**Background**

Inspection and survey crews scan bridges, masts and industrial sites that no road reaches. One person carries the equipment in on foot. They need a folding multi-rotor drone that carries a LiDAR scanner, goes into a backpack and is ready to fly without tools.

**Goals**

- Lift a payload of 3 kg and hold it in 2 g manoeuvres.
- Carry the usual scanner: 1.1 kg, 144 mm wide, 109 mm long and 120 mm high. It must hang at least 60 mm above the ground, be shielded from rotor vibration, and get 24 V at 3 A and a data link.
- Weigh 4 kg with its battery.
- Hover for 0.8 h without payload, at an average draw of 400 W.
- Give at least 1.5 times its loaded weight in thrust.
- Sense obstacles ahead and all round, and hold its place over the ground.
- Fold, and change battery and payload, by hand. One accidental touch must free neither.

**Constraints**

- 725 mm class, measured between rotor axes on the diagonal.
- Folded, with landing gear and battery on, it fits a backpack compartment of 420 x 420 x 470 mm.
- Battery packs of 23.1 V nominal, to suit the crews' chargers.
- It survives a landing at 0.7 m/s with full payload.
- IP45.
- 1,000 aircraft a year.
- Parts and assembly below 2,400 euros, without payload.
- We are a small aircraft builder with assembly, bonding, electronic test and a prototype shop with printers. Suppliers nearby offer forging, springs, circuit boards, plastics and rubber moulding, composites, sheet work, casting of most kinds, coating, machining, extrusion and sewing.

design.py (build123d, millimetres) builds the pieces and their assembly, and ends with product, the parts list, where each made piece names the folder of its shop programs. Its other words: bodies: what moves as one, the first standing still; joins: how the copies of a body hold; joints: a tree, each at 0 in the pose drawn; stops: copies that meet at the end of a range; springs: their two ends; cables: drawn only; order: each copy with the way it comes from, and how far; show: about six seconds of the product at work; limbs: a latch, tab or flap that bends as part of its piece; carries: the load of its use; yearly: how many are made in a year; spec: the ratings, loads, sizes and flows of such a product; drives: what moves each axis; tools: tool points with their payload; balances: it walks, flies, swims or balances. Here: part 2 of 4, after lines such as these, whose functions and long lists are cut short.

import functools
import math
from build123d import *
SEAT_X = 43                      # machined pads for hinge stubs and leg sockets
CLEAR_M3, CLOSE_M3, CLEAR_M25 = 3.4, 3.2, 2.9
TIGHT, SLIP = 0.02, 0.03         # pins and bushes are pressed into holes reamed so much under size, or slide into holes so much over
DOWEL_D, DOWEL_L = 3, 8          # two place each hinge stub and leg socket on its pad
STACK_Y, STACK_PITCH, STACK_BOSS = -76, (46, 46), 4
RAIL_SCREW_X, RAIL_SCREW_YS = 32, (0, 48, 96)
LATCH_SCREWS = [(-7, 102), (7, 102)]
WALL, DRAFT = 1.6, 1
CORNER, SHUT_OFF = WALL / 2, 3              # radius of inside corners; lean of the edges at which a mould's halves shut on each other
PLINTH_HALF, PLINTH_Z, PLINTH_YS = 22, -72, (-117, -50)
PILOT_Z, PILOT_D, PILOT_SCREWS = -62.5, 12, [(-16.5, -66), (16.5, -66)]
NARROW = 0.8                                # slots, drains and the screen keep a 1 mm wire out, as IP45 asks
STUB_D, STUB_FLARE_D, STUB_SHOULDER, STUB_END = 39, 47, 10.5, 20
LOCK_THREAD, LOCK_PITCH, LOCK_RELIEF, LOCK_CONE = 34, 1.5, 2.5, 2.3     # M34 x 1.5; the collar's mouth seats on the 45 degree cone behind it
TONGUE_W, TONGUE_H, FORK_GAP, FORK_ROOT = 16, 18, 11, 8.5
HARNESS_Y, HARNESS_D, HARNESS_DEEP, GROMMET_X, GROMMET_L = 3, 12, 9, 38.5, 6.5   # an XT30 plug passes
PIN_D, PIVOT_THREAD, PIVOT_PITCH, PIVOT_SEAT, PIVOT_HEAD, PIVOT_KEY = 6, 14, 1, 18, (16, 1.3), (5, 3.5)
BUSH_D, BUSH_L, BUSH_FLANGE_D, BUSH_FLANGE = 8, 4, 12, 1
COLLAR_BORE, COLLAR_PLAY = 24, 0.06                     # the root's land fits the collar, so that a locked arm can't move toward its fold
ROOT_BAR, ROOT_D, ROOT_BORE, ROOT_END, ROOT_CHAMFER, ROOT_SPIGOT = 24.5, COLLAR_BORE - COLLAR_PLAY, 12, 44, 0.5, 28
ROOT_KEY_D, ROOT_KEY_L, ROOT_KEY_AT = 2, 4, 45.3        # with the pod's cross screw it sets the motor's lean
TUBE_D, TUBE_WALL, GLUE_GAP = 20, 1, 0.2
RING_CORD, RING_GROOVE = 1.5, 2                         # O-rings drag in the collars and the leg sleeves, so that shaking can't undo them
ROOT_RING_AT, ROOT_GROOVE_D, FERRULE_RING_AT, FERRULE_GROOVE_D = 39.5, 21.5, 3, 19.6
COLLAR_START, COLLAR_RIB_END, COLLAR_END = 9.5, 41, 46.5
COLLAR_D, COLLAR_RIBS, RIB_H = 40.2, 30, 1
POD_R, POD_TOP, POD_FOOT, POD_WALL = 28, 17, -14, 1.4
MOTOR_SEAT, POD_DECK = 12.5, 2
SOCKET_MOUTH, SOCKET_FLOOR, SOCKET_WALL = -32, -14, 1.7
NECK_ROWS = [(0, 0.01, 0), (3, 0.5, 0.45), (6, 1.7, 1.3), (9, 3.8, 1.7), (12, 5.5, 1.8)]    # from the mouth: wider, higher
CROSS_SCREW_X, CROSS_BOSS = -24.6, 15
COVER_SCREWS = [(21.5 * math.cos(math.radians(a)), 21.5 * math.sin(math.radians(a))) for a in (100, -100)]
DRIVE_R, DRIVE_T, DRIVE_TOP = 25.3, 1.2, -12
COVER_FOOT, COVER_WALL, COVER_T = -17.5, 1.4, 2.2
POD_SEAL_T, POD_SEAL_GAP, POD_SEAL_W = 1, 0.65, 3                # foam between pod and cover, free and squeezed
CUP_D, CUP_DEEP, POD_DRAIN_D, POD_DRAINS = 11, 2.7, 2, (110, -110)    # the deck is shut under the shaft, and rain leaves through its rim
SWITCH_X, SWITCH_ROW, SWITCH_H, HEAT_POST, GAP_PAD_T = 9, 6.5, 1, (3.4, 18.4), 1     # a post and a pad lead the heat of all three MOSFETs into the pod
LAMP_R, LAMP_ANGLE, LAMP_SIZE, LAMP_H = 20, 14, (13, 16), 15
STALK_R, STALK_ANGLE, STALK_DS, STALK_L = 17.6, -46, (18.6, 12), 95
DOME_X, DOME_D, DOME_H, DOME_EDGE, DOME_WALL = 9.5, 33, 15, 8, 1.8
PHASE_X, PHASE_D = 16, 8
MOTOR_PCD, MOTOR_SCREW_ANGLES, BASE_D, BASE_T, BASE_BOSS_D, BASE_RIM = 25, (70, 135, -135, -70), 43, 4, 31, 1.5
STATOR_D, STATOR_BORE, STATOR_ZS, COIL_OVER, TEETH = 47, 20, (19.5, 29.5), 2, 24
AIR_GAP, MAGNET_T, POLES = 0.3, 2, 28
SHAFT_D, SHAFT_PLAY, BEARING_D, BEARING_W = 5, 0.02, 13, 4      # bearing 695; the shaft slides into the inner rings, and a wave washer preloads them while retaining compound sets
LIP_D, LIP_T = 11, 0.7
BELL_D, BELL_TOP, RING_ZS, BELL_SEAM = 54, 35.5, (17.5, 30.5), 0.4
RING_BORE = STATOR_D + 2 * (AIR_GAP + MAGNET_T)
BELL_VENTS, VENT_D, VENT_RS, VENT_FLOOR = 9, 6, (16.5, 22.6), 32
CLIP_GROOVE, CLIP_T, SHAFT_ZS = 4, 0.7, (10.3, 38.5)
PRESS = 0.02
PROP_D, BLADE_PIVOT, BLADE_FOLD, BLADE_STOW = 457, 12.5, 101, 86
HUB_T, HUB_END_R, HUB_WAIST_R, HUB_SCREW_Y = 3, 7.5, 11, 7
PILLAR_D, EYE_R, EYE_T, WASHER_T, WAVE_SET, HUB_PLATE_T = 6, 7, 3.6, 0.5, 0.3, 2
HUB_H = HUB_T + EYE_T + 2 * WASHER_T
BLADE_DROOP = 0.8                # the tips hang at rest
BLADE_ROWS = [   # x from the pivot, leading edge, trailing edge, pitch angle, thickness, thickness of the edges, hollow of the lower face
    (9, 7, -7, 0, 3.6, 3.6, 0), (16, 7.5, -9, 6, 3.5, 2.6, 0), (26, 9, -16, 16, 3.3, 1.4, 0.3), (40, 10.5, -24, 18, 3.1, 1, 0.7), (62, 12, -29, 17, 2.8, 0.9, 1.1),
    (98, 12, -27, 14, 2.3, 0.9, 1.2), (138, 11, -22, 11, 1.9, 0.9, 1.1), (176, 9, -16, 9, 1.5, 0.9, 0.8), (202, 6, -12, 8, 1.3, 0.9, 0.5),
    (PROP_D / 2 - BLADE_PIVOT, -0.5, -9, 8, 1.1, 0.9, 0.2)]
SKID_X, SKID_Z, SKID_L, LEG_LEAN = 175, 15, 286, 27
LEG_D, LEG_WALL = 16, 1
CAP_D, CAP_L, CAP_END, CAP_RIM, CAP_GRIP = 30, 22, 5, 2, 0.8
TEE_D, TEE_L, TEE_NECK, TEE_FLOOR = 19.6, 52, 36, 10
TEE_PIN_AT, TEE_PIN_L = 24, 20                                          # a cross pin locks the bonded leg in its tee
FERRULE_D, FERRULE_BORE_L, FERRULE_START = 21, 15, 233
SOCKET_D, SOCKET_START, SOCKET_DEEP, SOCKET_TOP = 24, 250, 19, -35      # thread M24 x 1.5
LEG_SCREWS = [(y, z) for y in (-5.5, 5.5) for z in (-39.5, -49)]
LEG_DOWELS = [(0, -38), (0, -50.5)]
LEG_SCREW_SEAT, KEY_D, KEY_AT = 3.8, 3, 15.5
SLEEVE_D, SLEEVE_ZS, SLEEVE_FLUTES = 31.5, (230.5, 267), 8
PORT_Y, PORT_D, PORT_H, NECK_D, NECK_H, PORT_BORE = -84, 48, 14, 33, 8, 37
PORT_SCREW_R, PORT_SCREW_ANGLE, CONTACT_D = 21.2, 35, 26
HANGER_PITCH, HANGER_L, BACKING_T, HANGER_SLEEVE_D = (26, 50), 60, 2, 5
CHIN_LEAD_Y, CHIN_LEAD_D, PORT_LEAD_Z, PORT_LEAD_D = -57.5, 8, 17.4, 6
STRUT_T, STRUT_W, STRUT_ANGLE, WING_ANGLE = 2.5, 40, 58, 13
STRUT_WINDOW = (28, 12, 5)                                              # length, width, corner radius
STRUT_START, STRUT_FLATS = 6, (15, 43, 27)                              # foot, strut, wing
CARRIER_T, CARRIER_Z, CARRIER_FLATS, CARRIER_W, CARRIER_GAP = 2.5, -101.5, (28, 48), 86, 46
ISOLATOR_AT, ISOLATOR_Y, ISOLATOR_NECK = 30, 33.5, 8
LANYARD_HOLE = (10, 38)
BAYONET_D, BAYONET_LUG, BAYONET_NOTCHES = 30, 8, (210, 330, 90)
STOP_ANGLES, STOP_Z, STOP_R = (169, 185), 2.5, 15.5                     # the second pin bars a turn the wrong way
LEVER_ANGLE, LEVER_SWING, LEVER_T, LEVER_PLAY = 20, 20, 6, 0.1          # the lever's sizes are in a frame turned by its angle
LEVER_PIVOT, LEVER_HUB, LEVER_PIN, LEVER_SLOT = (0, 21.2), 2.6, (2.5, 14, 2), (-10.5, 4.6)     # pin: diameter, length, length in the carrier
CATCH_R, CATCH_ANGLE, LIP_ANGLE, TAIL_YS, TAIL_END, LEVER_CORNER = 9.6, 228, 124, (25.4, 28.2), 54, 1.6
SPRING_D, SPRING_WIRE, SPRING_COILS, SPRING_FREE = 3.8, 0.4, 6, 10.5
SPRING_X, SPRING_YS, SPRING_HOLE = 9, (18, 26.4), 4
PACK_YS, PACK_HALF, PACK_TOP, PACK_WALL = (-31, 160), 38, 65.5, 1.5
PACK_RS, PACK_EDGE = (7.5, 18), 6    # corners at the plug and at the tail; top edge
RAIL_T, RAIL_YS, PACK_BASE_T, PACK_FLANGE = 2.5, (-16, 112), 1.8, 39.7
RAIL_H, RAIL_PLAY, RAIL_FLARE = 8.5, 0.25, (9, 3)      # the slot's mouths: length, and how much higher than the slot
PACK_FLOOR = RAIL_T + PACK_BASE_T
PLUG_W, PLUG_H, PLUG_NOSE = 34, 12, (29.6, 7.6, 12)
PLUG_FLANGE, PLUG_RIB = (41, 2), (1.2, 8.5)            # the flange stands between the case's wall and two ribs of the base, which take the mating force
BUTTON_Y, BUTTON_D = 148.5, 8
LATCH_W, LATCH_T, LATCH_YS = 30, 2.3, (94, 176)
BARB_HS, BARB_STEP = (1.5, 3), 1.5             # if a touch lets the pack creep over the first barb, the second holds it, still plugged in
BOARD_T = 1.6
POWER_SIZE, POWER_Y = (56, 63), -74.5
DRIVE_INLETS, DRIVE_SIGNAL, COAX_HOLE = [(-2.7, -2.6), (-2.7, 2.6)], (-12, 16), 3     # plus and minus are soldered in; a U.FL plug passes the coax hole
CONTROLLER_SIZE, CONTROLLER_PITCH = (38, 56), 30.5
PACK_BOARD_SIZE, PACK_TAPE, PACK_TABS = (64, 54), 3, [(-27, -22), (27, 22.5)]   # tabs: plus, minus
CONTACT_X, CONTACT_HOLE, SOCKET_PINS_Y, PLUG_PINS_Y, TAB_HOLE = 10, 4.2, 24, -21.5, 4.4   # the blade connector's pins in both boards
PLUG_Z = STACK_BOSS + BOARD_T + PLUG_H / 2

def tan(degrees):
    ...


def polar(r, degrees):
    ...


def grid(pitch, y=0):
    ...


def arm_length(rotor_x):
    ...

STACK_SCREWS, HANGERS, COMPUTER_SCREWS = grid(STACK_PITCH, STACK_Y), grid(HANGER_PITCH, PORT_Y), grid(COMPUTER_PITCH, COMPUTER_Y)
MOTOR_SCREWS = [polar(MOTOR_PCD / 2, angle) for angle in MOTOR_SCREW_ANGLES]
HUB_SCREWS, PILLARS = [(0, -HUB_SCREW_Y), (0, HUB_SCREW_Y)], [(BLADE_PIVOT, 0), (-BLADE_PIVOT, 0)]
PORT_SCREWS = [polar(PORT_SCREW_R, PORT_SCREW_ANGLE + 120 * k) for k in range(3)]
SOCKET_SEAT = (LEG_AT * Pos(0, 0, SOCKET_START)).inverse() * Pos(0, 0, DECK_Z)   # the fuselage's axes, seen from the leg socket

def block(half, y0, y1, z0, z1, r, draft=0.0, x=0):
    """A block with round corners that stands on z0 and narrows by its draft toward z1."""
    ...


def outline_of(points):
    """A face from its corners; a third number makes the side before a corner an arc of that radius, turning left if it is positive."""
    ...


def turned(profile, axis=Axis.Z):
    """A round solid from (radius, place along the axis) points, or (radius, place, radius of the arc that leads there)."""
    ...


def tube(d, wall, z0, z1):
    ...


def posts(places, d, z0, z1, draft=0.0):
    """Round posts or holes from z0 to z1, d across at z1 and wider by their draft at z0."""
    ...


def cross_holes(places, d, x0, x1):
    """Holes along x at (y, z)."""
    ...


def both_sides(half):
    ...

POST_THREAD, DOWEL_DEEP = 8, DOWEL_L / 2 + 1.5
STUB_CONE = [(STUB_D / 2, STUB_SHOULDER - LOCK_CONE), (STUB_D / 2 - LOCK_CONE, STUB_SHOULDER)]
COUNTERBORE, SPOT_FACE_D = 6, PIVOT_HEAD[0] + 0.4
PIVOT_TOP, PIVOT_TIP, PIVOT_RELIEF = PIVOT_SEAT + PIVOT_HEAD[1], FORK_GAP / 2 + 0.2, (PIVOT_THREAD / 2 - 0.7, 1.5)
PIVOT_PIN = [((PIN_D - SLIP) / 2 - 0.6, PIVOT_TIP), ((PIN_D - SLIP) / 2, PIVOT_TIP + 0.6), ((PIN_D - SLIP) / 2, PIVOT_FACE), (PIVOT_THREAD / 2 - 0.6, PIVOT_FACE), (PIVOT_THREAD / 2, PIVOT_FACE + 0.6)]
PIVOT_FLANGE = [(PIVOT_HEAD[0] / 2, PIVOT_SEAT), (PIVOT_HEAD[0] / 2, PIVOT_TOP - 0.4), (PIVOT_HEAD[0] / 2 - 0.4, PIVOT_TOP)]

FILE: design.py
def make_hinge_pin():
    """Its head seats in the stub, its face sets the disc spring, and its pin carries one bush"""
    r, wide = PIVOT_RELIEF
    key, deep = PIVOT_KEY
    with BuildPart() as screw:
        add(turned([(0, PIVOT_TIP), *PIVOT_PIN, (PIVOT_THREAD / 2, PIVOT_SEAT - wide), (r, PIVOT_SEAT - wide), (r, PIVOT_SEAT), *PIVOT_FLANGE, (0, PIVOT_TOP)]))
        add(posts([(0, 0)], key, PIVOT_TOP - deep - 1, PIVOT_TOP), mode=Mode.SUBTRACT)
        with BuildSketch(Plane.XY.offset(PIVOT_TOP)):
            RegularPolygon(key / 2 + 0.02, 6, major_radius=False)
        extrude(amount=-deep, mode=Mode.SUBTRACT)
    return screw.part


ROOT_STEP = STUB_END + 0.5
ROOT_TIP, ROOT_SPIGOT_D, ROOT_WIDE_BORE, ROOT_WIDE_AT = ROOT_END + ROOT_SPIGOT, TUBE_D - 2 * TUBE_WALL - GLUE_GAP, 16, ROOT_KEY_AT + 2
ROOT_OUTSIDE = [(ROOT_SPIGOT_D / 2 - 0.4, ROOT_TIP), (ROOT_SPIGOT_D / 2, ROOT_TIP - 0.4), (ROOT_SPIGOT_D / 2, ROOT_END), (ROOT_D / 2 - ROOT_CHAMFER, ROOT_END), (ROOT_D / 2, ROOT_END - ROOT_CHAMFER),
                (ROOT_D / 2, ROOT_RING_AT - 2.5), (TONGUE_W / 2 - 0.1, ROOT_RING_AT - 11), (TONGUE_W / 2 - 0.1, ROOT_STEP), (ROOT_BAR / 2, ROOT_STEP), (ROOT_BAR / 2, -TONGUE_W / 2)]
ROOT_PROFILE = ROOT_OUTSIDE + [(ROOT_BORE / 2, -TONGUE_W / 2), (ROOT_BORE / 2, ROOT_WIDE_AT), (ROOT_WIDE_BORE / 2, ROOT_WIDE_AT + 2), (ROOT_WIDE_BORE / 2, ROOT_TIP)]


def ring_groove(d, at):
    return tube(d + 6, 3, at - RING_GROOVE / 2, at + RING_GROOVE / 2)


def make_arm_root():
    """A forked tongue for the pivots, a land that fits the collar, and a keyed spigot for the tube."""
    with BuildPart() as tongue:
        with BuildSketch(Plane.XY.offset(-TONGUE_H / 2)):
            with Locations((ROOT_STEP / 2, 0)):
                Rectangle(ROOT_STEP, TONGUE_W)
            Circle(TONGUE_W / 2)
        extrude(amount=TONGUE_H)
        with Locations((ROOT_STEP + 30, 0, 0)):
            Box(60, 40, 40)
    with BuildPart() as root:
        add(turned(ROOT_PROFILE, Axis.X))
        add(Rot(0, 90, 0) * ring_groove(ROOT_GROOVE_D, ROOT_RING_AT), mode=Mode.SUBTRACT)
        add(tongue.part, mode=Mode.INTERSECT)
        Box(2 * FORK_ROOT, 40, FORK_GAP, mode=Mode.SUBTRACT)
        Cylinder((BUSH_D - TIGHT) / 2, 40, mode=Mode.SUBTRACT)
        add(posts([(ROOT_KEY_AT, 0)], ROOT_KEY_D - TIGHT, 0, TUBE_D), mode=Mode.SUBTRACT)
    return root.part


def ribbed(d, ribs, deep, land):
    """The outline of a grip: ribs with sloping flanks; land is the share of a pitch that a rib's crest takes."""
    step, flank = 360 / ribs, math.degrees(0.7 * deep / (d / 2))
    corners = [(d / 2, -land * step / 2), (d / 2, land * step / 2), (d / 2 - deep, land * step / 2 + flank), (d / 2 - deep, step - land * step / 2 - flank)]
    with BuildSketch() as outline:
        Polygon([polar(r, a + k * step) for k in range(ribs) for r, a in corners], align=None)
    return outline.sketch


def grip(d, ribs, deep, land, z0, z1):
    """Narrows from z0 to z1, for draft."""
    with BuildPart() as part:
        loft([Pos(0, 0, z0) * ribbed(d, ribs, deep, land), Pos(0, 0, z1) * ribbed(d, ribs, deep, land).scale(1 - 2 * abs(z1 - z0) * tan(1.2) / d)], ruled=True)
    return part.part


COLLAR_THREAD_END = STUB_END + 1


def nut_bore(d, z0, z1, cut, mouth=0.3):
    """A 1.5 mm thread from its coned mouth at z0 to z1, and the bore behind it: as cut, or as moulded at its core size, with draft."""
    way, core = math.copysign(1, z1 - z0), (d - LOCK_PITCH) / 2
    r = d / 2 if cut else core + abs(z1 - z0) * tan(0.5)
    return [(d / 2 + mouth, z0), (r, z0 + way * (d / 2 + mouth - r)), *[(r, z1)] * cut, (core, z1)]


COLLAR_LAND, COLLAR_STOCK = (ROOT_RING_AT - 2.5, ROOT_END + 0.5), 0.25


def collar_room(cut=True):
    """The mouth seats on the stub's cone; the land, bored with the thread, holds the root and rides on its O-ring."""
    r, land, (start, end) = LOCK_THREAD / 2, COLLAR_BORE / 2, COLLAR_LAND
    mouth = STUB_CONE[1][0] + STUB_SHOULDER - COLLAR_START - r
    bore = [(land, start + 0.9), (land, end)] if cut else [(land - COLLAR_STOCK, start + 0.9 + 1.5 * COLLAR_STOCK), (land - COLLAR_STOCK - 0.06, end)]
    return turned([(0, COLLAR_START), *nut_bore(LOCK_THREAD, COLLAR_START, COLLAR_THREAD_END, cut, mouth), (r - 1, COLLAR_RIB_END - 1.5), (r - 1.8, COLLAR_RIB_END - 0.5), (land + 2.3, COLLAR_RIB_END - 0.5),
                   (land + 2.1, start), (land + 0.6, start), *bore, (TUBE_D / 2 + 0.35, end), (TUBE_D / 2 + 0.3, COLLAR_END), (0, COLLAR_END)])


def make_lock_collar():
    """Stands along z. Its thread draws it onto the stub's cone, and its bore holds the arm's root."""
    nose = COLLAR_D / 2 - RIB_H - 0.9
    with BuildPart() as collar:
        add(grip(COLLAR_D, COLLAR_RIBS, RIB_H, 0.45, COLLAR_START, COLLAR_RIB_END))
        add(turned([(0, COLLAR_RIB_END), (nose, COLLAR_RIB_END), (nose - 0.6, COLLAR_RIB_END + 1.5), (nose - 3, COLLAR_END - 1.6), (nose - 3.6, COLLAR_END - 1.6), (nose - 5, COLLAR_END), (0, COLLAR_END)]))
        add(collar_room(), mode=Mode.SUBTRACT)
    return collar.part


def tube_length(rotor_x):
    return arm_length(rotor_x) + SOCKET_FLOOR - ROOT_END


def make_arm_tube(rotor_x, lean):
    """Origin on the motor's axis. Hole and notches are cut in one jig before bonding; the root's key takes one notch on the right and the other on the left."""
    start = SOCKET_FLOOR - tube_length(rotor_x)
    with BuildPart() as part:
        add(Rot(0, 90, 0) * tube(TUBE_D, TUBE_WALL, start, SOCKET_FLOOR))
        add(posts([(CROSS_SCREW_X, 0)], 3.1, 0, TUBE_D), mode=Mode.SUBTRACT)
        with BuildSketch(*(Plane.XY.rotated((angle, 0, 0)) for angle in (lean, 180 - lean))):
            with Locations((start, 0)):
                SlotCenterToCenter(2 * (ROOT_KEY_AT - ROOT_END + 0.1), ROOT_KEY_D + 0.05)
        extrude(amount=TUBE_D, mode=Mode.SUBTRACT)
    return part.part


def pod_socket(reach=SOCKET_MOUTH):
    r, through = TUBE_D / 2 + 0.05, SOCKET_FLOOR + SOCKET_WALL + 0.6
    return turned([(0, through), (HARNESS_D / 2 - 0.05, through), (HARNESS_D / 2, SOCKET_FLOOR), (r, SOCKET_FLOOR), (r + (SOCKET_FLOOR - reach) * tan(0.6), reach), (0, reach)], Axis.X)


def pod_room():
    inside = POD_R - POD_WALL + POD_FOOT * tan(DRAFT)
    return turned([(0, POD_FOOT), (inside, POD_FOOT), (inside - 0.55, MOTOR_SEAT - POD_DECK - 1), (inside - 1.55, MOTOR_SEAT - POD_DECK), (0, MOTOR_SEAT - POD_DECK)])


HEAT_POST_FOOT = DRIVE_TOP + SWITCH_H + 0.8 * GAP_PAD_T


@functools.cache
def pod_casting():
    rim, sleeve, roof = POD_R - POD_TOP * tan(DRAFT), TUBE_D / 2 + SOCKET_WALL, MOTOR_SEAT - POD_DECK
    with BuildPart() as saddle:   # holds the tube, and hangs from the deck
        with BuildSketch(Plane.YZ.offset(SOCKET_FLOOR + SOCKET_WALL + 0.3)):
            Circle(sleeve)
            foot = polar(sleeve, -2)
            Polygon(foot, (foot[0] + (roof + 1) * tan(2), roof + 0.5), (-foot[0] - (roof + 1) * tan(2), roof + 0.5), (-foot[0], foot[1]), align=None)
        extrude(amount=-16)
        split(bisect_by=Plane((SOCKET_FLOOR + SOCKET_WALL, 0, 0), z_dir=(-1, 0, tan(1.2))))
        split(bisect_by=Plane.XY.offset(roof + 0.5), keep=Keep.BOTTOM)
        Cylinder(POD_R - 1, 40, mode=Mode.INTERSECT)
    with BuildPart() as neck:   # flows from the tube into the pod
        for x, wider, higher in NECK_ROWS:
            with BuildSketch(Plane.YZ.offset(SOCKET_MOUTH + x)):
                Ellipse(sleeve + wider, sleeve + higher)
        loft()
        Cylinder(POD_R - 1.5, 40, mode=Mode.SUBTRACT)
    with BuildPart() as pod:
        add(turned([(0, POD_FOOT), (POD_R + POD_FOOT * tan(DRAFT), POD_FOOT), (POD_R, 0), (rim, POD_TOP), (rim - 1.3, POD_TOP), (rim - 1.7, MOTOR_SEAT), (0, MOTOR_SEAT)]))
        add(neck.part)
        add(block(0.6, -3, 3, 0, -3, 0, DRAFT, POD_R - 0.5))   # flat for trimming the gate
        add(pod_room(), mode=Mode.SUBTRACT)
        add(saddle.part)
        add(posts(COVER_SCREWS, 5, roof + 0.5, DRIVE_TOP, 1.2))
        for x, y in COVER_SCREWS:
            add(Rot(0, 0, math.degrees(math.atan2(y, x)) - 90) * block(1.2, 22, POD_R - 0.6, roof + 0.5, DRIVE_TOP, 0, 1.2))
        add(block(HEAT_POST[0] / 2 + 0.4, -HEAT_POST[1] / 2 - 0.4, HEAT_POST[1] / 2 + 0.4, roof + 0.5, HEAT_POST_FOOT, 1.4, 1.05, SWITCH_X))
        add(posts([(CROSS_SCREW_X, 0)], 5.4, MOTOR_SEAT - 0.5, CROSS_BOSS, 3))
        add(pod_socket(), mode=Mode.SUBTRACT)
        add(posts([(0, 0)], CUP_D + 2.4, roof + 0.5, MOTOR_SEAT - CUP_DEEP - 1.2, 3))
        add(posts([(0, 0)], CUP_D, MOTOR_SEAT, MOTOR_SEAT - CUP_DEEP, 3) + posts([(PHASE_X, 0)], PHASE_D, roof, MOTOR_SEAT, 3), mode=Mode.SUBTRACT)
    return pod.part


COVER_THREAD, POD_DRAIN_Z = 8, MOTOR_SEAT + POD_DRAIN_D / 2 + 0.05


def make_motor_pod():
    with BuildPart() as pod:
        add(pod_casting())
        add(posts(MOTOR_SCREWS, CLEAR_M3, MOTOR_SEAT - POD_DECK, MOTOR_SEAT), mode=Mode.SUBTRACT)
        add(posts(COVER_SCREWS, 2.5, DRIVE_TOP + COVER_THREAD, DRIVE_TOP), mode=Mode.SUBTRACT)
        add(posts([(CROSS_SCREW_X, 0)], 3, TUBE_D / 2 - 1, CROSS_BOSS), mode=Mode.SUBTRACT)
        for angle in POD_DRAINS:
            add(Rot(0, 0, angle) * cross_holes([(0, POD_DRAIN_Z)], POD_DRAIN_D, POD_R - 4, POD_R)[0], mode=Mode.SUBTRACT)
    return pod.part


COVER_RIM, POD_FOOT_R = POD_FOOT - POD_SEAL_GAP, POD_R + POD_FOOT * tan(DRAFT)


def pod_seal_outline():
    with BuildSketch() as outline:
        Circle(POD_FOOT_R)
        Circle(POD_FOOT_R - POD_SEAL_W, mode=Mode.SUBTRACT)
    return outline.sketch


def make_pod_seal():
    with BuildPart() as seal:
        extrude(pod_seal_outline(), amount=POD_SEAL_T)
    return seal.part


COVER_FLOOR, COVER_WELL, STALK_FLOOR = COVER_FOOT + COVER_T, COVER_FOOT + 1.6, COVER_FOOT - STALK_L + COVER_WALL
LAMP_SPIGOT, DOME_SPIGOT = (LAMP_SIZE[0] - 2, LAMP_SIZE[1] - 2), DOME_D - 1.4


def cover_hull(side, inset=0.0):
    """side 1 or -1: a front cover with its antenna stalk; 0: a rear cover."""
    r, floor = POD_FOOT_R - inset, COVER_FOOT + inset * COVER_T / COVER_WALL
    corner = 1.2 - 0.6 * inset
    with BuildPart() as hull:
        add(turned([(0, floor), (r - corner, floor), (r - 0.05, floor + corner), (r, COVER_RIM), (0, COVER_RIM)]))
        if side:
            tip = COVER_FOOT - STALK_L + inset
            add(Pos(*polar(STALK_R, side * STALK_ANGLE)) * turned([(0, tip), (STALK_DS[1] / 2 - inset, tip), (STALK_DS[0] / 2 - inset, floor + 0.9), (0, floor + 0.9)]))
            fillet(hull.faces().sort_by(Axis.Z)[0].edges(), 2 - inset)
    return hull.part


def pod_cover(side):
    lamp_seat = block(LAMP_SPIGOT[0] / 2 + 0.05, -LAMP_SPIGOT[1] / 2 - 0.05, LAMP_SPIGOT[1] / 2 + 0.05, COVER_FOOT, COVER_FLOOR, 4.05, 0, LAMP_R)
    with BuildPart() as cover:
        add(cover_hull(side))
        add(cover_hull(side, COVER_WALL), mode=Mode.SUBTRACT)
        add(posts(COVER_SCREWS, 7.4, COVER_FLOOR, DRIVE_TOP - DRIVE_T, 2))
        add(posts(COVER_SCREWS, 5, COVER_FOOT, COVER_WELL, 2) + posts(COVER_SCREWS, CLEAR_M25, COVER_WELL, DRIVE_TOP), mode=Mode.SUBTRACT)
        add(Rot(0, 0, side * LAMP_ANGLE) * lamp_seat if side else posts([(DOME_X, 0)], DOME_SPIGOT + 0.1, COVER_FOOT, COVER_FLOOR), mode=Mode.SUBTRACT)
        if side:   # breathes and drains at its lowest point, beside the antenna
            add(posts([polar(STALK_R + 3.6, side * STALK_ANGLE)], NARROW, STALK_FLOOR - COVER_WALL, STALK_FLOOR), mode=Mode.SUBTRACT)
    return cover.part


def make_right_stalk_cover():
    return pod_cover(1)


def make_left_stalk_cover():
    with BuildPart() as cover:
        mirror(pod_cover(1), Plane.XZ)
    return cover.part


def make_rear_pod_cover():
    return pod_cover(0)


def lamp_room():
    return block(LAMP_SIZE[0] / 2 - 2, 2 - LAMP_SIZE[1] / 2, LAMP_SIZE[1] / 2 - 2, COVER_WALL, 1.8 - LAMP_H, 3, 2)


def make_lamp_lens():
    with BuildPart() as lens:
        add(block(LAMP_SIZE[0] / 2, -LAMP_SIZE[1] / 2, LAMP_SIZE[1] / 2, 0, -LAMP_H, 5, 2))
        chamfer(lens.faces().sort_by(Axis.Z)[0].edges(), 1.8)
        add(block(LAMP_SPIGOT[0] / 2, -LAMP_SPIGOT[1] / 2, LAMP_SPIGOT[1] / 2, 0, COVER_WALL, 4))
        add(lamp_room(), mode=Mode.SUBTRACT)
    return lens.part


def dome_hull(inset=0.0, top=0.0):
    with BuildPart() as hull:
        add(posts([(0, 0)], DOME_D - 2 * (inset + DOME_H * tan(3)), top, inset - DOME_H, 3))
        fillet(hull.faces().sort_by(Axis.Z)[0].edges(), DOME_EDGE - inset)
    return hull.part


def make_lamp_dome():
    """Smoked; it covers the rear lamp and an antenna."""
    with BuildPart() as dome:
        add(dome_hull())
        add(posts([(0, 0)], DOME_SPIGOT, 0, COVER_WALL))
        add(dome_hull(DOME_WALL, COVER_WALL), mode=Mode.SUBTRACT)
        add(posts([(6.6, 0)], NARROW, -DOME_H, DOME_WALL - DOME_H), mode=Mode.SUBTRACT)   # breathes and drains beside the antenna
    return dome.part


# ================================================================ motor (origin as for the pod)
BASE_TOP, TUBE_TOP, BEARING_TOP = MOTOR_SEAT + BASE_T, STATOR_ZS[1] + LIP_T, STATOR_ZS[1] - WASHER_T
BASE_PROFILE = [(BEARING_D / 2 + 0.3, MOTOR_SEAT), (BASE_D / 2 - 0.4, MOTOR_SEAT), (BASE_D / 2, MOTOR_SEAT + 0.4), (BASE_D / 2, MOTOR_SEAT + BASE_RIM), (BASE_BOSS_D / 2, MOTOR_SEAT + BASE_RIM),
                (BASE_BOSS_D / 2, BASE_TOP), (STATOR_BORE / 2 + 0.8, BASE_TOP), (STATOR_BORE / 2 + 0.8, STATOR_ZS[0]), (STATOR_BORE / 2 - 0.02, STATOR_ZS[0]), (STATOR_BORE / 2 - 0.02, TUBE_TOP - 0.4),
                (STATOR_BORE / 2 - 0.4, TUBE_TOP), (LIP_D / 2, TUBE_TOP), (LIP_D / 2, BEARING_TOP), (BEARING_D / 2, BEARING_TOP), (BEARING_D / 2, MOTOR_SEAT + 0.3)]
BASE_HOLE_D = PHASE_D + 0.5


def make_motor_base():   # set on the pod with flange sealant
    with BuildPart() as base:
        add(turned(BASE_PROFILE))
        add(posts(MOTOR_SCREWS, 3, MOTOR_SEAT, BASE_TOP) + posts([(PHASE_X, 0)], BASE_HOLE_D, MOTOR_SEAT, BASE_TOP), mode=Mode.SUBTRACT)
    return base.part


SPACER_ZS = (MOTOR_SEAT + BEARING_W, BEARING_TOP - BEARING_W)
SPACER_D = BEARING_D - 0.1


def make_bearing_spacer():
    return tube(SPACER_D, (SPACER_D - LIP_D) / 2, *SPACER_ZS)


def make_stator_core():
    with BuildPart() as core:
        with BuildSketch(Plane.XY.offset(STATOR_ZS[0])):
            Circle(STATOR_D / 2)
            with PolarLocations(STATOR_D / 2, TEETH, 180 / TEETH):
                Rectangle(2.4, 1.4, mode=Mode.SUBTRACT)
            Circle(STATOR_BORE / 2, mode=Mode.SUBTRACT)
        extrude(amount=STATOR_ZS[1] - STATOR_ZS[0])
    return core.part


def make_stator_coils():
    """The end turns on one face of the stator."""
    with BuildPart() as coils:
        add(tube(30.6, 1.2, 0, 1))
        with BuildSketch():
            with PolarLocations(18.3, TEETH):
                Trapezoid(4.9, 7.2, 83, rotation=90)
        extrude(amount=COIL_OVER)
    return coils.part


def make_magnet_ring():
    with BuildPart() as ring:
        with BuildSketch(Plane.XY.offset(STATOR_ZS[0])):
            Circle(RING_BORE / 2 - 0.02)
            Circle(STATOR_D / 2 + AIR_GAP, mode=Mode.SUBTRACT)
            with PolarLocations(STATOR_D / 2 + AIR_GAP, POLES):
                Rectangle(2 * MAGNET_T - 1, 0.9, mode=Mode.SUBTRACT)
        extrude(amount=STATOR_ZS[1] - STATOR_ZS[0])
    return ring.part


RING_PROFILE = [(RING_BORE / 2 + 0.3, RING_ZS[0]), (BELL_D / 2 - 0.3, RING_ZS[0]), (BELL_D / 2, RING_ZS[0] + 0.3), (BELL_D / 2, RING_ZS[1] - BELL_SEAM), (BELL_D / 2 - BELL_SEAM, RING_ZS[1]), (RING_BORE / 2, RING_ZS[1]),
                (RING_BORE / 2, RING_ZS[0] + 0.3)]


def make_flux_ring():
    return turned(RING_PROFILE)


BELL_BOSS = TUBE_TOP + 0.6
BELL_RIM_R, BELL_BOSS_R, BELL_NOSE_R, BELL_ROOF = RING_BORE / 2 - 2, 10.5, 3.6, BELL_TOP - 1.8
BELL_INSIDE = [(BELL_RIM_R, STATOR_ZS[1]), (BELL_RIM_R, BELL_ROOF), (BELL_BOSS_R, BELL_ROOF), (BELL_BOSS_R, BELL_BOSS), (BELL_NOSE_R, BELL_BOSS), (BELL_NOSE_R, STATOR_ZS[1])]
BELL_OUTSIDE = [(23.5, BELL_TOP), (BELL_D / 2, BELL_TOP - 3.2), (BELL_D / 2, RING_ZS[1]), (RING_BORE / 2 - 0.02, RING_ZS[1]), (RING_BORE / 2 - 0.02, STATOR_ZS[1])]
JOURNAL_D = SHAFT_D - SHAFT_PLAY
BELL_BORE = JOURNAL_D - PRESS


def make_motor_bell():
    with BuildPart() as bell:
        add(turned([(BELL_BORE / 2, BELL_TOP), *BELL_OUTSIDE, *BELL_INSIDE, (BELL_BORE / 2, STATOR_ZS[1])]))
        with BuildSketch(Plane.XY.offset(VENT_FLOOR)):
            with PolarLocations(sum(VENT_RS) / 2, BELL_VENTS):
                SlotCenterToCenter(VENT_RS[1] - VENT_RS[0], VENT_D)
        extrude(amount=5, mode=Mode.SUBTRACT)
        add(posts(HUB_SCREWS, 3, BELL_BOSS, BELL_TOP), mode=Mode.SUBTRACT)
    return bell.part


GROOVE_ZS = (MOTOR_SEAT - CLIP_T - 0.05, MOTOR_SEAT)
SHAFT_PROFILE = [(0, SHAFT_ZS[0]), (JOURNAL_D / 2 - 0.3, SHAFT_ZS[0]), (JOURNAL_D / 2, SHAFT_ZS[0] + 0.3), (JOURNAL_D / 2, GROOVE_ZS[0]), (CLIP_GROOVE / 2, GROOVE_ZS[0]), (CLIP_GROOVE / 2, GROOVE_ZS[1]),
                 (JOURNAL_D / 2, GROOVE_ZS[1]), (JOURNAL_D / 2, SHAFT_ZS[1] - 0.4), (JOURNAL_D / 2 - 0.4, SHAFT_ZS[1]), (0, SHAFT_ZS[1])]


def make_motor_shaft():
    return turned(SHAFT_PROFILE)


# ================================================================ propeller
HUB_PILOT = SHAFT_D + 0.1
BRIDGE_W = 8


def hub_outline():
    a = math.degrees(math.acos((HUB_WAIST_R - HUB_END_R) / BLADE_PIVOT))
    waist, end = polar(HUB_WAIST_R, a), polar(HUB_END_R, a)
    with BuildSketch() as outline:
        with BuildLine():
            for s in (1, -1):
                tip = [(s * (BLADE_PIVOT + end[0]), t * end[1]) for t in (1, -1)]
                ThreePointArc(tip[0], (s * (BLADE_PIVOT + HUB_END_R), 0), tip[1])
                ThreePointArc((waist[0], s * waist[1]), (0, s * HUB_WAIST_R), (-waist[0], s * waist[1]))
                Line((s * waist[0], waist[1]), tip[0])
                Line((s * waist[0], -waist[1]), tip[1])
        make_face()
    return outline.sketch


def hub_bridge():
    with BuildSketch() as bridge:
        SlotCenterToCenter(2 * HUB_SCREW_Y - 0.6, BRIDGE_W, rotation=90)
    return bridge.sketch


def make_propeller_hub():
    with BuildPart() as hub:
        extrude(hub_outline(), amount=HUB_T)
        extrude(hub_bridge(), amount=HUB_H)
        add(posts(PILLARS, PILLAR_D, 0, HUB_H))
        add(posts(PILLARS, 3, 0, HUB_H) + posts(HUB_SCREWS, CLOSE_M3, 0, HUB_H) + posts([(0, 0)], HUB_PILOT, 0, HUB_H), mode=Mode.SUBTRACT)
    return hub.part


def hub_plate_outline():
    with BuildSketch() as outline:
        add(hub_outline())
        with Locations(PILLARS + HUB_SCREWS):
            Circle(CLOSE_M3 / 2, mode=Mode.SUBTRACT)
    return outline.sketch


def make_hub_plate():
    with BuildPart() as plate:
        extrude(hub_plate_outline(), amount=HUB_PLATE_T)
    return plate.part


def blade_line(row, side):
    """Points from the leading to the trailing edge: side 1 on the upper face, -1 on the lower, 0 midway."""
    x, lead, trail, pitch, thick, edge, hollow = row
    swell = ((0, 0), (0.3, 1), (0.65, 0.72), (1, 0))
    return [Vector(x, y, y * tan(pitch) - (x - BLADE_ROWS[0][0]) * tan(BLADE_DROOP) + full * (hollow + (thick - edge) * (0.45 + side / 2)) + side * edge / 2) for share, full in swell for y in [lead + share * (trail - lead)]]


def blade_curve(points):
    return Edge.make_spline(points, parameters=[0, 0.3, 0.65, 1])


def make_anticlockwise_blade():
    sections = []
    for row in BLADE_ROWS:
        upper, lower = blade_line(row, 1), blade_line(row, -1)[::-1]
        sections.append(Face(Wire([blade_curve(upper), Edge.make_line(upper[-1], lower[0]), blade_curve(lower[::-1]), Edge.make_line(lower[-1], upper[0])])))
    with BuildPart() as blade:
        loft(sections)
        with BuildSketch():
            Circle(EYE_R)
            Rectangle(BLADE_ROWS[0][0], 2 * EYE_R, align=(Align.MIN, Align.CENTER))
            Circle(PILLAR_D / 2 + 0.1, mode=Mode.SUBTRACT)
        extrude(amount=EYE_T / 2, both=True)
    return blade.part


def make_clockwise_blade():
    with BuildPart() as blade:
        mirror(make_anticlockwise_blade(), Plane.XZ)
    return blade.part


# ================================================================ landing gear (z along the leg)
SOCKET_L, SOCKET_THREAD = 51, 17
SOCKET_PROFILE = [(LEG_D / 2 + 0.5, 0), (SOCKET_D / 2 - 1, 0), (SOCKET_D / 2, 1), (SOCKET_D / 2, SOCKET_L), (0, SOCKET_L), (0, SOCKET_DEEP), (LEG_D / 2, SOCKET_DEEP), (LEG_D / 2, 0.5)]

def make_leg_socket():
    with BuildPart() as socket:
        add(turned(SOCKET_PROFILE))
        split(bisect_by=Plane(SOCKET_SEAT * Plane.YZ.offset(SEAT_X).location))
        split(bisect_by=Plane(SOCKET_SEAT * Plane.XY.offset(SOCKET_TOP).location), keep=Keep.BOTTOM)
        for hole in cross_holes(LEG_SCREWS, CLEAR_M3, SEAT_X, 60) + cross_holes(LEG_SCREWS, COUNTERBORE, SEAT_X + LEG_SCREW_SEAT, 70) + cross_holes(LEG_DOWELS, DOWEL_D + SLIP, SEAT_X, SEAT_X + DOWEL_DEEP):
            add(SOCKET_SEAT * hole, mode=Mode.SUBTRACT)
        with Locations(Location((0, 0, KEY_AT), (90, 0, 0))):
            Cylinder((KEY_D - TIGHT) / 2, SOCKET_D, mode=Mode.SUBTRACT)
    return socket.part


FERRULE_L, SPIGOT_D, SPIGOT_L, KEY_SLOT = SOCKET_START - FERRULE_START, LEG_D - 0.06, SOCKET_DEEP - 0.5, (3.1, 5.5)
FERRULE_PROFILE = [((LEG_D + GLUE_GAP) / 2 + 0.3, 0), (FERRULE_D / 2 - 0.3, 0), (FERRULE_D / 2, 0.3), (FERRULE_D / 2, FERRULE_L), (SPIGOT_D / 2, FERRULE_L), (SPIGOT_D / 2, FERRULE_L + SPIGOT_L - 0.6),
                   (SPIGOT_D / 2 - 0.6, FERRULE_L + SPIGOT_L), (6, FERRULE_L + SPIGOT_L), (6, FERRULE_BORE_L), ((LEG_D + GLUE_GAP) / 2, FERRULE_BORE_L), ((LEG_D + GLUE_GAP) / 2, 0.3)]


def make_leg_ferrule():   # its slot takes the socket's cross pin and keeps the skid fore and aft
    with BuildPart() as ferrule:
        add(turned(FERRULE_PROFILE))
        add(ring_groove(FERRULE_GROOVE_D, FERRULE_RING_AT), mode=Mode.SUBTRACT)
        with Locations((0, 0, FERRULE_L + SPIGOT_L)):
            Box(KEY_SLOT[0], FERRULE_D, 2 * KEY_SLOT[1], mode=Mode.SUBTRACT)
    return ferrule.part


SLEEVE_L, SLEEVE_THREAD = SLEEVE_ZS[1] - SLEEVE_ZS[0], (SOCKET_START - SLEEVE_ZS[0] + 7.5, SOCKET_START - SLEEVE_ZS[0] - 1.5)


def sleeve_room(cut=True):
    lip = FERRULE_START - SLEEVE_ZS[0]
    return turned([(0, SLEEVE_L), (SOCKET_D / 2 + 0.5, SLEEVE_L), *nut_bore(SOCKET_D, *SLEEVE_THREAD, cut), (FERRULE_D / 2 + 0.5, lip), (LEG_D / 2 + 0.35, lip), (LEG_D / 2 + 0.3, 0), (0, 0)])


def make_leg_sleeve():
    nose = SLEEVE_D / 2 - 2.2
    with BuildPart() as sleeve:
        add(grip(SLEEVE_D, SLEEVE_FLUTES, 1.1, 0.62, SLEEVE_L, 3.5))
        add(turned([(0, 0), (nose - 2.5, 0), (nose, 2), (nose + 0.2, 3.5), (0, 3.5)]))
        add(sleeve_room(), mode=Mode.SUBTRACT)
    return sleeve.part


def tee_pin_hole(d):
    return cross_holes([(0, TEE_PIN_AT)], d, -TEE_D, TEE_D)


def make_leg_tube():   # its cross hole is drilled in a jig before bonding
    with BuildPart() as leg:
        add(tube(LEG_D, LEG_WALL, TEE_FLOOR, FERRULE_START + FERRULE_BORE_L))
        add(tee_pin_hole(KEY_D + SLIP), mode=Mode.SUBTRACT)
    return leg.part


def make_skid_tube():
    return tube(LEG_D, LEG_WALL, CAP_END - SKID_L / 2, SKID_L / 2 - CAP_END)


def tee_bores(reach=0.0):
    """The three side cores: for the leg, and for each half of the skid."""
    r, flare = LEG_D / 2 + 0.05, tan(0.55)
    leg = turned([(0, TEE_FLOOR), (r, TEE_FLOOR), (r + (TEE_NECK + reach - TEE_FLOOR) * flare, TEE_NECK + reach), (0, TEE_NECK + reach)])
    skid = turned([(0, 0), (r, 0), (r + (TEE_L / 2 + reach) * flare, TEE_L / 2 + reach), (0, TEE_L / 2 + reach)])
    return [leg, Rot(90, 0, 0) * skid, Rot(-90, 0, 0) * skid]


def tee_moulding():
    with BuildPart() as tee:
        with Locations(Rot(90, 0, 0)):
            Cylinder(TEE_D / 2 + 0.4, TEE_L)
        add(posts([(0, 0)], TEE_D - 0.6, 0, TEE_NECK, 0.3))
        fillet(tee.edges().filter_by(GeomType.BSPLINE), 3)
        add(tee_bores(), mode=Mode.SUBTRACT)
    return tee.part


def make_skid_tee():
    with BuildPart() as tee:
        add(tee_moulding())
        add(tee_pin_hole(KEY_D - TIGHT), mode=Mode.SUBTRACT)
    return tee.part


def make_skid_cap():
    """Stands on its closed end, cored from the open one."""
    r, bore = CAP_D / 2, (LEG_D - CAP_GRIP) / 2
    with BuildPart() as cap:
        Cylinder(r, CAP_L, align=(Align.CENTER, Align.CENTER, Align.MIN))
        fillet(cap.edges().filter_by(GeomType.CIRCLE).sort_by(Axis.Z)[0], 4.5)
        fillet(cap.edges().filter_by(GeomType.CIRCLE).sort_by(Axis.Z)[-1], CAP_RIM)
        add(turned([(8.2, 0), (9.8, 0), (9.4, 0.8), (8.6, 0.8)]), mode=Mode.SUBTRACT)
        add(turned([(0, CAP_END), (bore, CAP_END), (bore, CAP_L - 1), (bore + 0.6, CAP_L), (0, CAP_L)]), mode=Mode.SUBTRACT)
        add(turned([(10.6, 9), (11.8, 9), (12.1, CAP_L), (10.3, CAP_L)]), mode=Mode.SUBTRACT)
    return cap.part


# ================================================================ payload mount (origin on the port's axis)
def folded(flats, bends, thick):
    """Sheet that runs along +x from its first flat, on z = 0: the plane at the start of each flat, and the solid of each bend.
    flats: lengths; bends: (angle, up positive; [(y0, y1), ...]). The inner radius is one thickness."""
    at, planes, solids = Location(), [], []
    for k, length in enumerate(flats):
        planes.append(Plane(at))
        if k < len(bends):
            angle, spans = bends[k]
            at, centre = at * Pos(length, 0, 0), 2 * thick if angle > 0 else -thick
            for y0, y1 in spans:
                edge = Face(Wire.make_polygon([(0, y0, 0), (0, y1, 0), (0, y1, thick), (0, y0, thick)]))
                solids.append(at * Solid.revolve(edge, abs(angle), Axis((0, 0, centre), (0, -math.copysign(1, angle), 0))))
            at = at * Pos(0, 0, centre) * Rot(0, -angle, 0) * Pos(0, 0, -centre)
    return planes, solids


STRUT_BENDS = [(-STRUT_ANGLE, [(-STRUT_W / 2, STRUT_W / 2)]), (STRUT_ANGLE - WING_ANGLE, [(-STRUT_W / 2, STRUT_W / 2)])]
CARRIER_BENDS = [(-WING_ANGLE, [(-CARRIER_W / 2, -CARRIER_GAP / 2), (CARRIER_GAP / 2, CARRIER_W / 2)])]
STRUT_AT, CARRIER_AT = Pos(STRUT_START, 0, PLINTH_Z - STRUT_T), Pos(0, 0, CARRIER_Z)
ISOLATOR_TOP = CARRIER_AT * folded(CARRIER_FLATS, CARRIER_BENDS, CARRIER_T)[0][1].location * Pos(ISOLATOR_AT, 0, 0)
ISOLATOR_ON_WING = ((STRUT_AT * folded(STRUT_FLATS, STRUT_BENDS, STRUT_T)[0][2].location).inverse() * ISOLATOR_TOP).position
ISOLATOR_GAP = ISOLATOR_ON_WING.Z - STRUT_T


def strut_flats():
    """Foot, strut and wing, each from its own start along +x."""
    foot, strut, wing = STRUT_FLATS
    with BuildSketch() as first:
        Rectangle(foot, STRUT_W, align=(Align.MIN, Align.CENTER))
        RectangleRounded(foot - 1, HANGER_PITCH[1] + 11, 3, align=(Align.MIN, Align.CENTER))
        with Locations([(HANGER_PITCH[0] / 2 - STRUT_START, y) for y in (-HANGER_PITCH[1] / 2, HANGER_PITCH[1] / 2)]):
            Circle(CLEAR_M3 / 2, mode=Mode.SUBTRACT)
    with BuildSketch() as second:
        with Locations((strut / 2, 0)):
            Rectangle(strut, STRUT_W)
            RectangleRounded(*STRUT_WINDOW, mode=Mode.SUBTRACT)
    with BuildSketch() as third:
        Rectangle(wing / 2, STRUT_W, align=(Align.MIN, Align.CENTER))
        with Locations((1, 0)):
            RectangleRounded(wing - 1, CARRIER_W, 8, align=(Align.MIN, Align.CENTER))
        with Locations([(ISOLATOR_ON_WING.X, y) for y in (-ISOLATOR_Y, ISOLATOR_Y)]):
            Circle(ISOLATOR_NECK / 2, mode=Mode.SUBTRACT)
    return [first.sketch, second.sketch, third.sketch]


def make_payload_strut():
    planes, bends = folded(STRUT_FLATS, STRUT_BENDS, STRUT_T)
    with BuildPart() as strut:
        for plane, flat in zip(planes, strut_flats()):
            extrude(plane * flat, amount=STRUT_T)
        add(bends)
    return strut.part


def backing_outline():
    """Fits the floor of the plinth, which so places it."""
    half, front, rear = PLINTH_HALF - WALL - CORNER, PLINTH_YS[0] + WALL + CORNER - PORT_Y, PLINTH_YS[1] - WALL - CORNER - 0.3 - PORT_Y
    with BuildSketch() as outline:
        with Locations((0, (front + rear) / 2)):
            RectangleRounded(2 * half, rear - front, 3)
        with Locations((0, front), (0, rear)):   # clear of the pilot camera and the drain, and of the grommet
            RectangleRounded(13, 26.8, 2, mode=Mode.SUBTRACT)
        with Locations([(math.copysign(half, x), front) for x, _ in PILOT_SCREWS]):
            RectangleRounded(11.2, 5.4, 1, mode=Mode.SUBTRACT)
        RectangleRounded(24, 26, 5, mode=Mode.SUBTRACT)
        with Locations(grid(HANGER_PITCH)):
            Circle(CLEAR_M3 / 2, mode=Mode.SUBTRACT)
    return outline.sketch


def make_backing_plate():   # inside the chin: it takes the prying of the struts' feet off the plastic
    with BuildPart() as plate:
        extrude(backing_outline(), amount=BACKING_T)
    return plate.part


LEVER_PIN_AT = polar(LEVER_PIVOT[1], 90 + LEVER_ANGLE)


def carrier_flats():
    """The whole middle, whose keyed hole is the payload's twist lock, and one pair of wings."""
    wing_w = (CARRIER_W - CARRIER_GAP) / 2
    with BuildSketch() as middle:
        Rectangle(2 * CARRIER_FLATS[0], CARRIER_W)
        Circle(BAYONET_D / 2, mode=Mode.SUBTRACT)
        for angle, width in zip(BAYONET_NOTCHES, (BAYONET_LUG + 3, BAYONET_LUG, BAYONET_LUG)):
            with Locations(polar(BAYONET_D / 2, angle)):
                RectangleRounded(6, width, 1, rotation=angle, mode=Mode.SUBTRACT)
        with Locations(PORT_SCREWS + [LANYARD_HOLE]):
            Circle(CLEAR_M25 / 2, mode=Mode.SUBTRACT)
        with Locations(LEVER_PIN_AT):
            Circle(LEVER_PIN[0] / 2 + 0.05, mode=Mode.SUBTRACT)
        with Locations(grid(HANGER_PITCH)):   # for the driver
            Circle(3.3, mode=Mode.SUBTRACT)
    with BuildSketch() as wings:
        with Locations([(0, y * (CARRIER_GAP + wing_w) / 2) for y in (-1, 1)]):
            Rectangle(CARRIER_FLATS[1], wing_w, align=(Align.MIN, Align.CENTER))
        fillet(wings.vertices().group_by(Axis.X)[-1], 8)
        with Locations([(ISOLATOR_AT, y) for y in (-ISOLATOR_Y, ISOLATOR_Y)]):
            Circle(ISOLATOR_NECK / 2, mode=Mode.SUBTRACT)
    return middle.sketch, wings.sketch


def make_payload_carrier():
    planes, bends = folded(CARRIER_FLATS, CARRIER_BENDS, CARRIER_T)
    middle, wings = carrier_flats()
    with BuildPart() as carrier:
        extrude(planes[1] * wings, amount=CARRIER_T)
        add(bends)
        mirror(about=Plane.YZ)
        extrude(middle, amount=CARRIER_T)
    return carrier.part


PORT_ROOF, PORT_THREAD = 1.5, 7
PORT_TOP, SLOT_H = PORT_H + NECK_H, LEVER_T + 2 * LEVER_PLAY
PORT_OUTSIDE = [(PORT_D / 2 - 0.4, 0), (PORT_D / 2, 0.4), (PORT_D / 2, PORT_H - 1), (PORT_D / 2 - 1, PORT_H), (NECK_D / 2, PORT_H), (NECK_D / 2, PORT_TOP - 0.6), (NECK_D / 2 - 0.6, PORT_TOP)]
PORT_INSIDE = [(CONTACT_D / 2 + 0.05, PORT_TOP - PORT_ROOF), (CONTACT_D / 2 + 0.05, PORT_H - PORT_ROOF), (PORT_BORE / 2, PORT_H - PORT_ROOF), (PORT_BORE / 2, 0.5), (PORT_BORE / 2 + 0.5, 0)]
LEVER_FRAME = Rot(0, 0, LEVER_ANGLE)


def spring_seat(y0, y1):
    return Pos(SPRING_X, 0, SLOT_H / 2) * Rot(-90, 0, 0) * posts([(0, 0)], SPRING_HOLE, y0, y1)[0]


def make_payload_port():
    """Shut on top against the rain; its leads leave the neck at the rear."""
    with BuildPart() as port:
        add(turned([*PORT_OUTSIDE, (0, PORT_TOP), (0, PORT_TOP - PORT_ROOF), *PORT_INSIDE]))
        add(posts(PORT_SCREWS, 2.5, 0, PORT_THREAD) + posts([LEVER_PIN_AT], LEVER_PIN[0] - TIGHT, 0, PORT_H), mode=Mode.SUBTRACT)
        add(LEVER_FRAME * block((LEVER_SLOT[1] - LEVER_SLOT[0]) / 2, 0, PORT_D, 0, SLOT_H, 0, 0, sum(LEVER_SLOT) / 2), mode=Mode.SUBTRACT)
        add(LEVER_FRAME * spring_seat(SPRING_YS[0], PORT_D), mode=Mode.SUBTRACT)
        for angle, z, d in [*((angle, STOP_Z, DOWEL_D - TIGHT) for angle in STOP_ANGLES), (90, PORT_LEAD_Z, PORT_LEAD_D)]:
            add(Rot(0, 0, angle) * cross_holes([(0, z)], d, CONTACT_D / 2 - 0.5, PORT_D)[0], mode=Mode.SUBTRACT)
    return port.part


def lever_outline():
    """The catch's face is an arc about the pivot, so that a lug can't lift it; the lip rests on the port, and the tail's end meets the port when it is pressed."""
    def about_pivot(r, angle):
        return tuple(Vector(LEVER_PIVOT) + Vector(polar(r, angle)))[:2]

    r, (under, over) = PORT_D / 2, TAIL_YS
    reach = Vector(polar(r, TAIL_END)) - Vector(LEVER_PIVOT)
    heel = about_pivot(reach.length, math.degrees(math.atan2(reach.Y, reach.X)) + LEVER_SWING)
    lip, (x, y) = polar(r, LIP_ANGLE), polar(LEVER_CORNER, 160)
    hollow = [(LEVER_HUB, under), (heel[0] - 2, under), (-1.5, r + 0.7)]
    with BuildSketch() as outline:
        add(outline_of([*hollow[:2], heel, (heel[0] + 1.5, heel[1] + 0.6), (heel[0] + 0.5, over), (LEVER_HUB, over), hollow[2], (lip[0] + 0.5, r + 0.7), (lip[0] - 2, r - 2), (lip[0] - 1.8, lip[1]), lip,
                        (x - CATCH_R - LEVER_CORNER, y + LEVER_PIVOT[1]), (*about_pivot(CATCH_R, 180), -LEVER_CORNER), (*about_pivot(CATCH_R, CATCH_ANGLE), CATCH_R),
                        about_pivot(LEVER_HUB, 300), (*about_pivot(LEVER_HUB, 0), LEVER_HUB)]))
        fillet([outline.vertices().sort_by_distance((*corner, 0))[0] for corner in hollow], LEVER_CORNER)
    return outline.sketch


def make_lock_lever():   # a thumb on its tail frees the payload
    with BuildPart() as lever:
        extrude(Pos(0, 0, LEVER_PLAY) * lever_outline(), amount=LEVER_T, dir=(0, 0, 1))
        add([*posts([LEVER_PIVOT], LEVER_PIN[0] + SLIP, 0, SLOT_H), spring_seat(TAIL_YS[0] - 1, SPRING_YS[1])], mode=Mode.SUBTRACT)
    return lever.part


def make_lever_spring():
    return tube(SPRING_D, SPRING_WIRE, 0, SPRING_YS[1] - SPRING_YS[0])


# ================================================================ battery and its seat (origin on the deck)
RAIL_SLOT = PACK_FLOOR + RAIL_PLAY


def rail_section():
    inner, slot, lip = RAIL_SCREW_X - 4.2, PACK_FLANGE + RAIL_PLAY, PACK_HALF + 0.3
    return [(inner, 0), (slot + 1.3, 0), (slot + 1.3, RAIL_H), (lip, RAIL_H), (lip, RAIL_SLOT), (slot, RAIL_SLOT), (slot, RAIL_T), (inner, RAIL_T)]


SINK_D = 6.8    # countersink for ISO 10642 M3


def countersunk(places, top):
    hole = turned([(0, 0), (CLEAR_M3 / 2, 0), (CLEAR_M3 / 2, top - (SINK_D - CLEAR_M3) / 2), (SINK_D / 2, top), (0, top)])
    return [Pos(x, y) * hole for x, y in places]


RAIL_MID, RAIL_HALF = sum(RAIL_YS) / 2, (RAIL_YS[1] - RAIL_YS[0]) / 2
MOUTH_R = (RAIL_SLOT - RAIL_T) / 2


def make_battery_rail():
    with BuildPart() as rail:
        with BuildSketch(Plane.XZ):
            Polygon(rail_section(), align=None)
        extrude(amount=RAIL_HALF, both=True)
        with BuildSketch(Plane.YZ.offset(PACK_HALF)):   # a mouth at each end, as the same rail serves both sides
            start = RAIL_HALF - RAIL_FLARE[0]
            add(outline_of([(RAIL_HALF, RAIL_T), (RAIL_HALF, RAIL_SLOT + RAIL_FLARE[1]), (start, RAIL_SLOT), (start, RAIL_T, MOUTH_R + 1e-6)]))
            mirror(about=Plane.YZ)
        extrude(amount=5, mode=Mode.SUBTRACT)
        add(countersunk([(RAIL_SCREW_X, y - RAIL_MID) for y in RAIL_SCREW_YS], RAIL_T), mode=Mode.SUBTRACT)
    return rail.part


def make_battery_latch():
    """A leaf that reaches out past the tail; its two barbs stand behind the pack, and a thumb presses it down."""
    first, (low, high) = PACK_YS[1], (LATCH_T + h for h in BARB_HS)
    second = first + BARB_STEP
    with BuildPart() as latch:
        with BuildSketch(Plane.YZ):
            Polygon((LATCH_YS[0], 0), (LATCH_YS[1], 0), (LATCH_YS[1], LATCH_T), (second + 7, LATCH_T), (second + 0.8, high), (second, high), (second, low), (first, low), (first, LATCH_T),
                    (LATCH_YS[0], LATCH_T), align=None)
        extrude(amount=LATCH_W, both=True)
        add(block(LATCH_W / 2 + 1, *LATCH_YS, 0, 6, 4, DRAFT), mode=Mode.INTERSECT)
        add(countersunk(LATCH_SCREWS, LATCH_T), mode=Mode.SUBTRACT)
    return latch.part


def pack_block(half, inset, z0, z1, draft):
    """The pack's plan, round at the tail, drawn in by inset; it narrows from z0 to z1."""
    with BuildPart() as part:
        for z, less in ((z0, inset), (z1, inset + abs(z1 - z0) * tan(draft))):
            with BuildSketch(Plane.XY.offset(z)) as plan:
                Polygon(both_sides([(half - less, PACK_YS[0] + less), (half - less, PACK_YS[1] - less)]), align=None)
                for end, r in zip((0, -1), PACK_RS):
                    fillet(plan.vertices().group_by(Axis.Y)[end], r - less)
        loft(ruled=True)
    return part.part


def pack_hull(inset=0.0):
    with BuildPart() as hull:
        add(pack_block(PACK_HALF, inset, PACK_FLOOR, PACK_TOP - inset, DRAFT))
        fillet(hull.faces().sort_by(Axis.Z)[-1].edges(), PACK_EDGE - inset)
    return hull.part


def plug_notch(width=PLUG_W, lean=SHUT_OFF):
    top = PLUG_Z + PLUG_H / 2 + 0.15
    return block(width / 2 + 0.2 + (top - PACK_FLOOR) * tan(lean), PACK_YS[0] - 3, PACK_YS[0] + 5, PACK_FLOOR, top, 0, lean)


def make_battery_case():
    with BuildPart() as case:
        add(pack_hull())
        add([pack_hull(PACK_WALL), plug_notch()], mode=Mode.SUBTRACT)
        add(posts([(0, BUTTON_Y)], BUTTON_D + 0.2, PACK_TOP - 3, PACK_TOP), mode=Mode.SUBTRACT)
        with BuildSketch(Plane.XY.offset(PACK_TOP)):   # thumb grip
            with Locations((0, BUTTON_Y - 26)):
                with GridLocations(0, 6, 1, 5):
                    SlotOverall(44, 2)
        extrude(amount=0.5, taper=10)
    return case.part


PLUG_FLANGE_YS = (PACK_YS[0] + PACK_WALL + 0.25, PACK_YS[0] + PACK_WALL + 0.25 + PLUG_FLANGE[1])


def make_battery_base():
    """Its edges run in the rails; its lip locates the case for welding; two ribs back the plug's flange."""
    thick, long = PLUG_RIB
    front, top = PLUG_FLANGE_YS[1] + 0.05, PLUG_Z + PLUG_H / 2
    with BuildPart() as ribs:
        for side in (1, -1):
            add(block(thick / 2 + 0.1, front - 0.1, front + long, PACK_FLOOR, top, 0, 0.6, side * (PLUG_W + PLUG_FLANGE[0]) / 4))
        split(bisect_by=Plane((0, front + long, PACK_FLOOR + 1), z_dir=(0, PACK_FLOOR + 1 - top, 1.5 - long)))
    lip = PACK_WALL + 0.1
    with BuildPart() as base:
        add(pack_block(PACK_FLANGE, 0, PACK_FLOOR, RAIL_T, DRAFT))
        add(pack_block(PACK_HALF, lip, PACK_FLOOR, PACK_FLOOR + 2, 2))
        add([pack_block(PACK_HALF, lip + 1.15, PACK_FLOOR + 2, PACK_FLOOR, DRAFT), plug_notch(PLUG_FLANGE[0], DRAFT)], mode=Mode.SUBTRACT)
        add(ribs.part)
        with BuildSketch(Plane.YZ):   # the nose rides up onto the latch and the rails
            Polygon((PACK_YS[0], RAIL_T), (PACK_YS[0] + 2, RAIL_T), (PACK_YS[0], RAIL_T + 0.8), align=None)
        extrude(amount=PACK_FLANGE, both=True, mode=Mode.SUBTRACT)
    return base.part


# ================================================================ boards, their carriers and the cooling
def board(size, holes):
    with BuildPart() as part:
        add(block(size[0] / 2, -size[1] / 2, size[1] / 2, 0, BOARD_T, 3))
        add(holes, mode=Mode.SUBTRACT)
    return part.part


def blade_holes(y):
    return posts([(-CONTACT_X, y), (CONTACT_X, y)], CONTACT_HOLE, 0, BOARD_T)


POWER_HOLES = [(x, y - POWER_Y) for x, y in STACK_SCREWS]
CONTROLLER_HOLES = grid((CONTROLLER_PITCH, CONTROLLER_PITCH))    # the usual 30.5 mm flight controller square
COAX_HOLES = [polar(STALK_R, s * STALK_ANGLE) for s in (1, -1)]


def make_power_board():
    return board(POWER_SIZE, posts(POWER_HOLES, CLOSE_M3, 0, BOARD_T) + blade_holes(SOCKET_PINS_Y))


def make_flight_controller():
    return board(CONTROLLER_SIZE, posts(CONTROLLER_HOLES, CLOSE_M3, 0, BOARD_T))


def make_battery_board():
    return board(PACK_BOARD_SIZE, posts(PACK_TABS, TAB_HOLE, 0, BOARD_T) + blade_holes(PLUG_PINS_Y))


def make_motor_drive():
    with BuildPart() as drive:
        add(posts([(0, 0)], 2 * DRIVE_R, 0, DRIVE_T))
        add(posts(COVER_SCREWS, 2.7, 0, DRIVE_T) + posts(COAX_HOLES, COAX_HOLE, 0, DRIVE_T), mode=Mode.SUBTRACT)
    return drive.part


def inertial_carrier_outline():
    with BuildSketch() as outline:
        RectangleRounded(STACK_PITCH[0] + 9, STACK_PITCH[1] + 9, 4.5)
        RectangleRounded(20, 40, 5, mode=Mode.SUBTRACT)
        with Locations((-29.5, 0), (29.5, 0)):   # for the arms' leads
            RectangleRounded(20, 36, 4, mode=Mode.SUBTRACT)
        with Locations(grid(STACK_PITCH) + CONTROLLER_HOLES):
            Circle(CLOSE_M3 / 2, mode=Mode.SUBTRACT)
    return outline.sketch
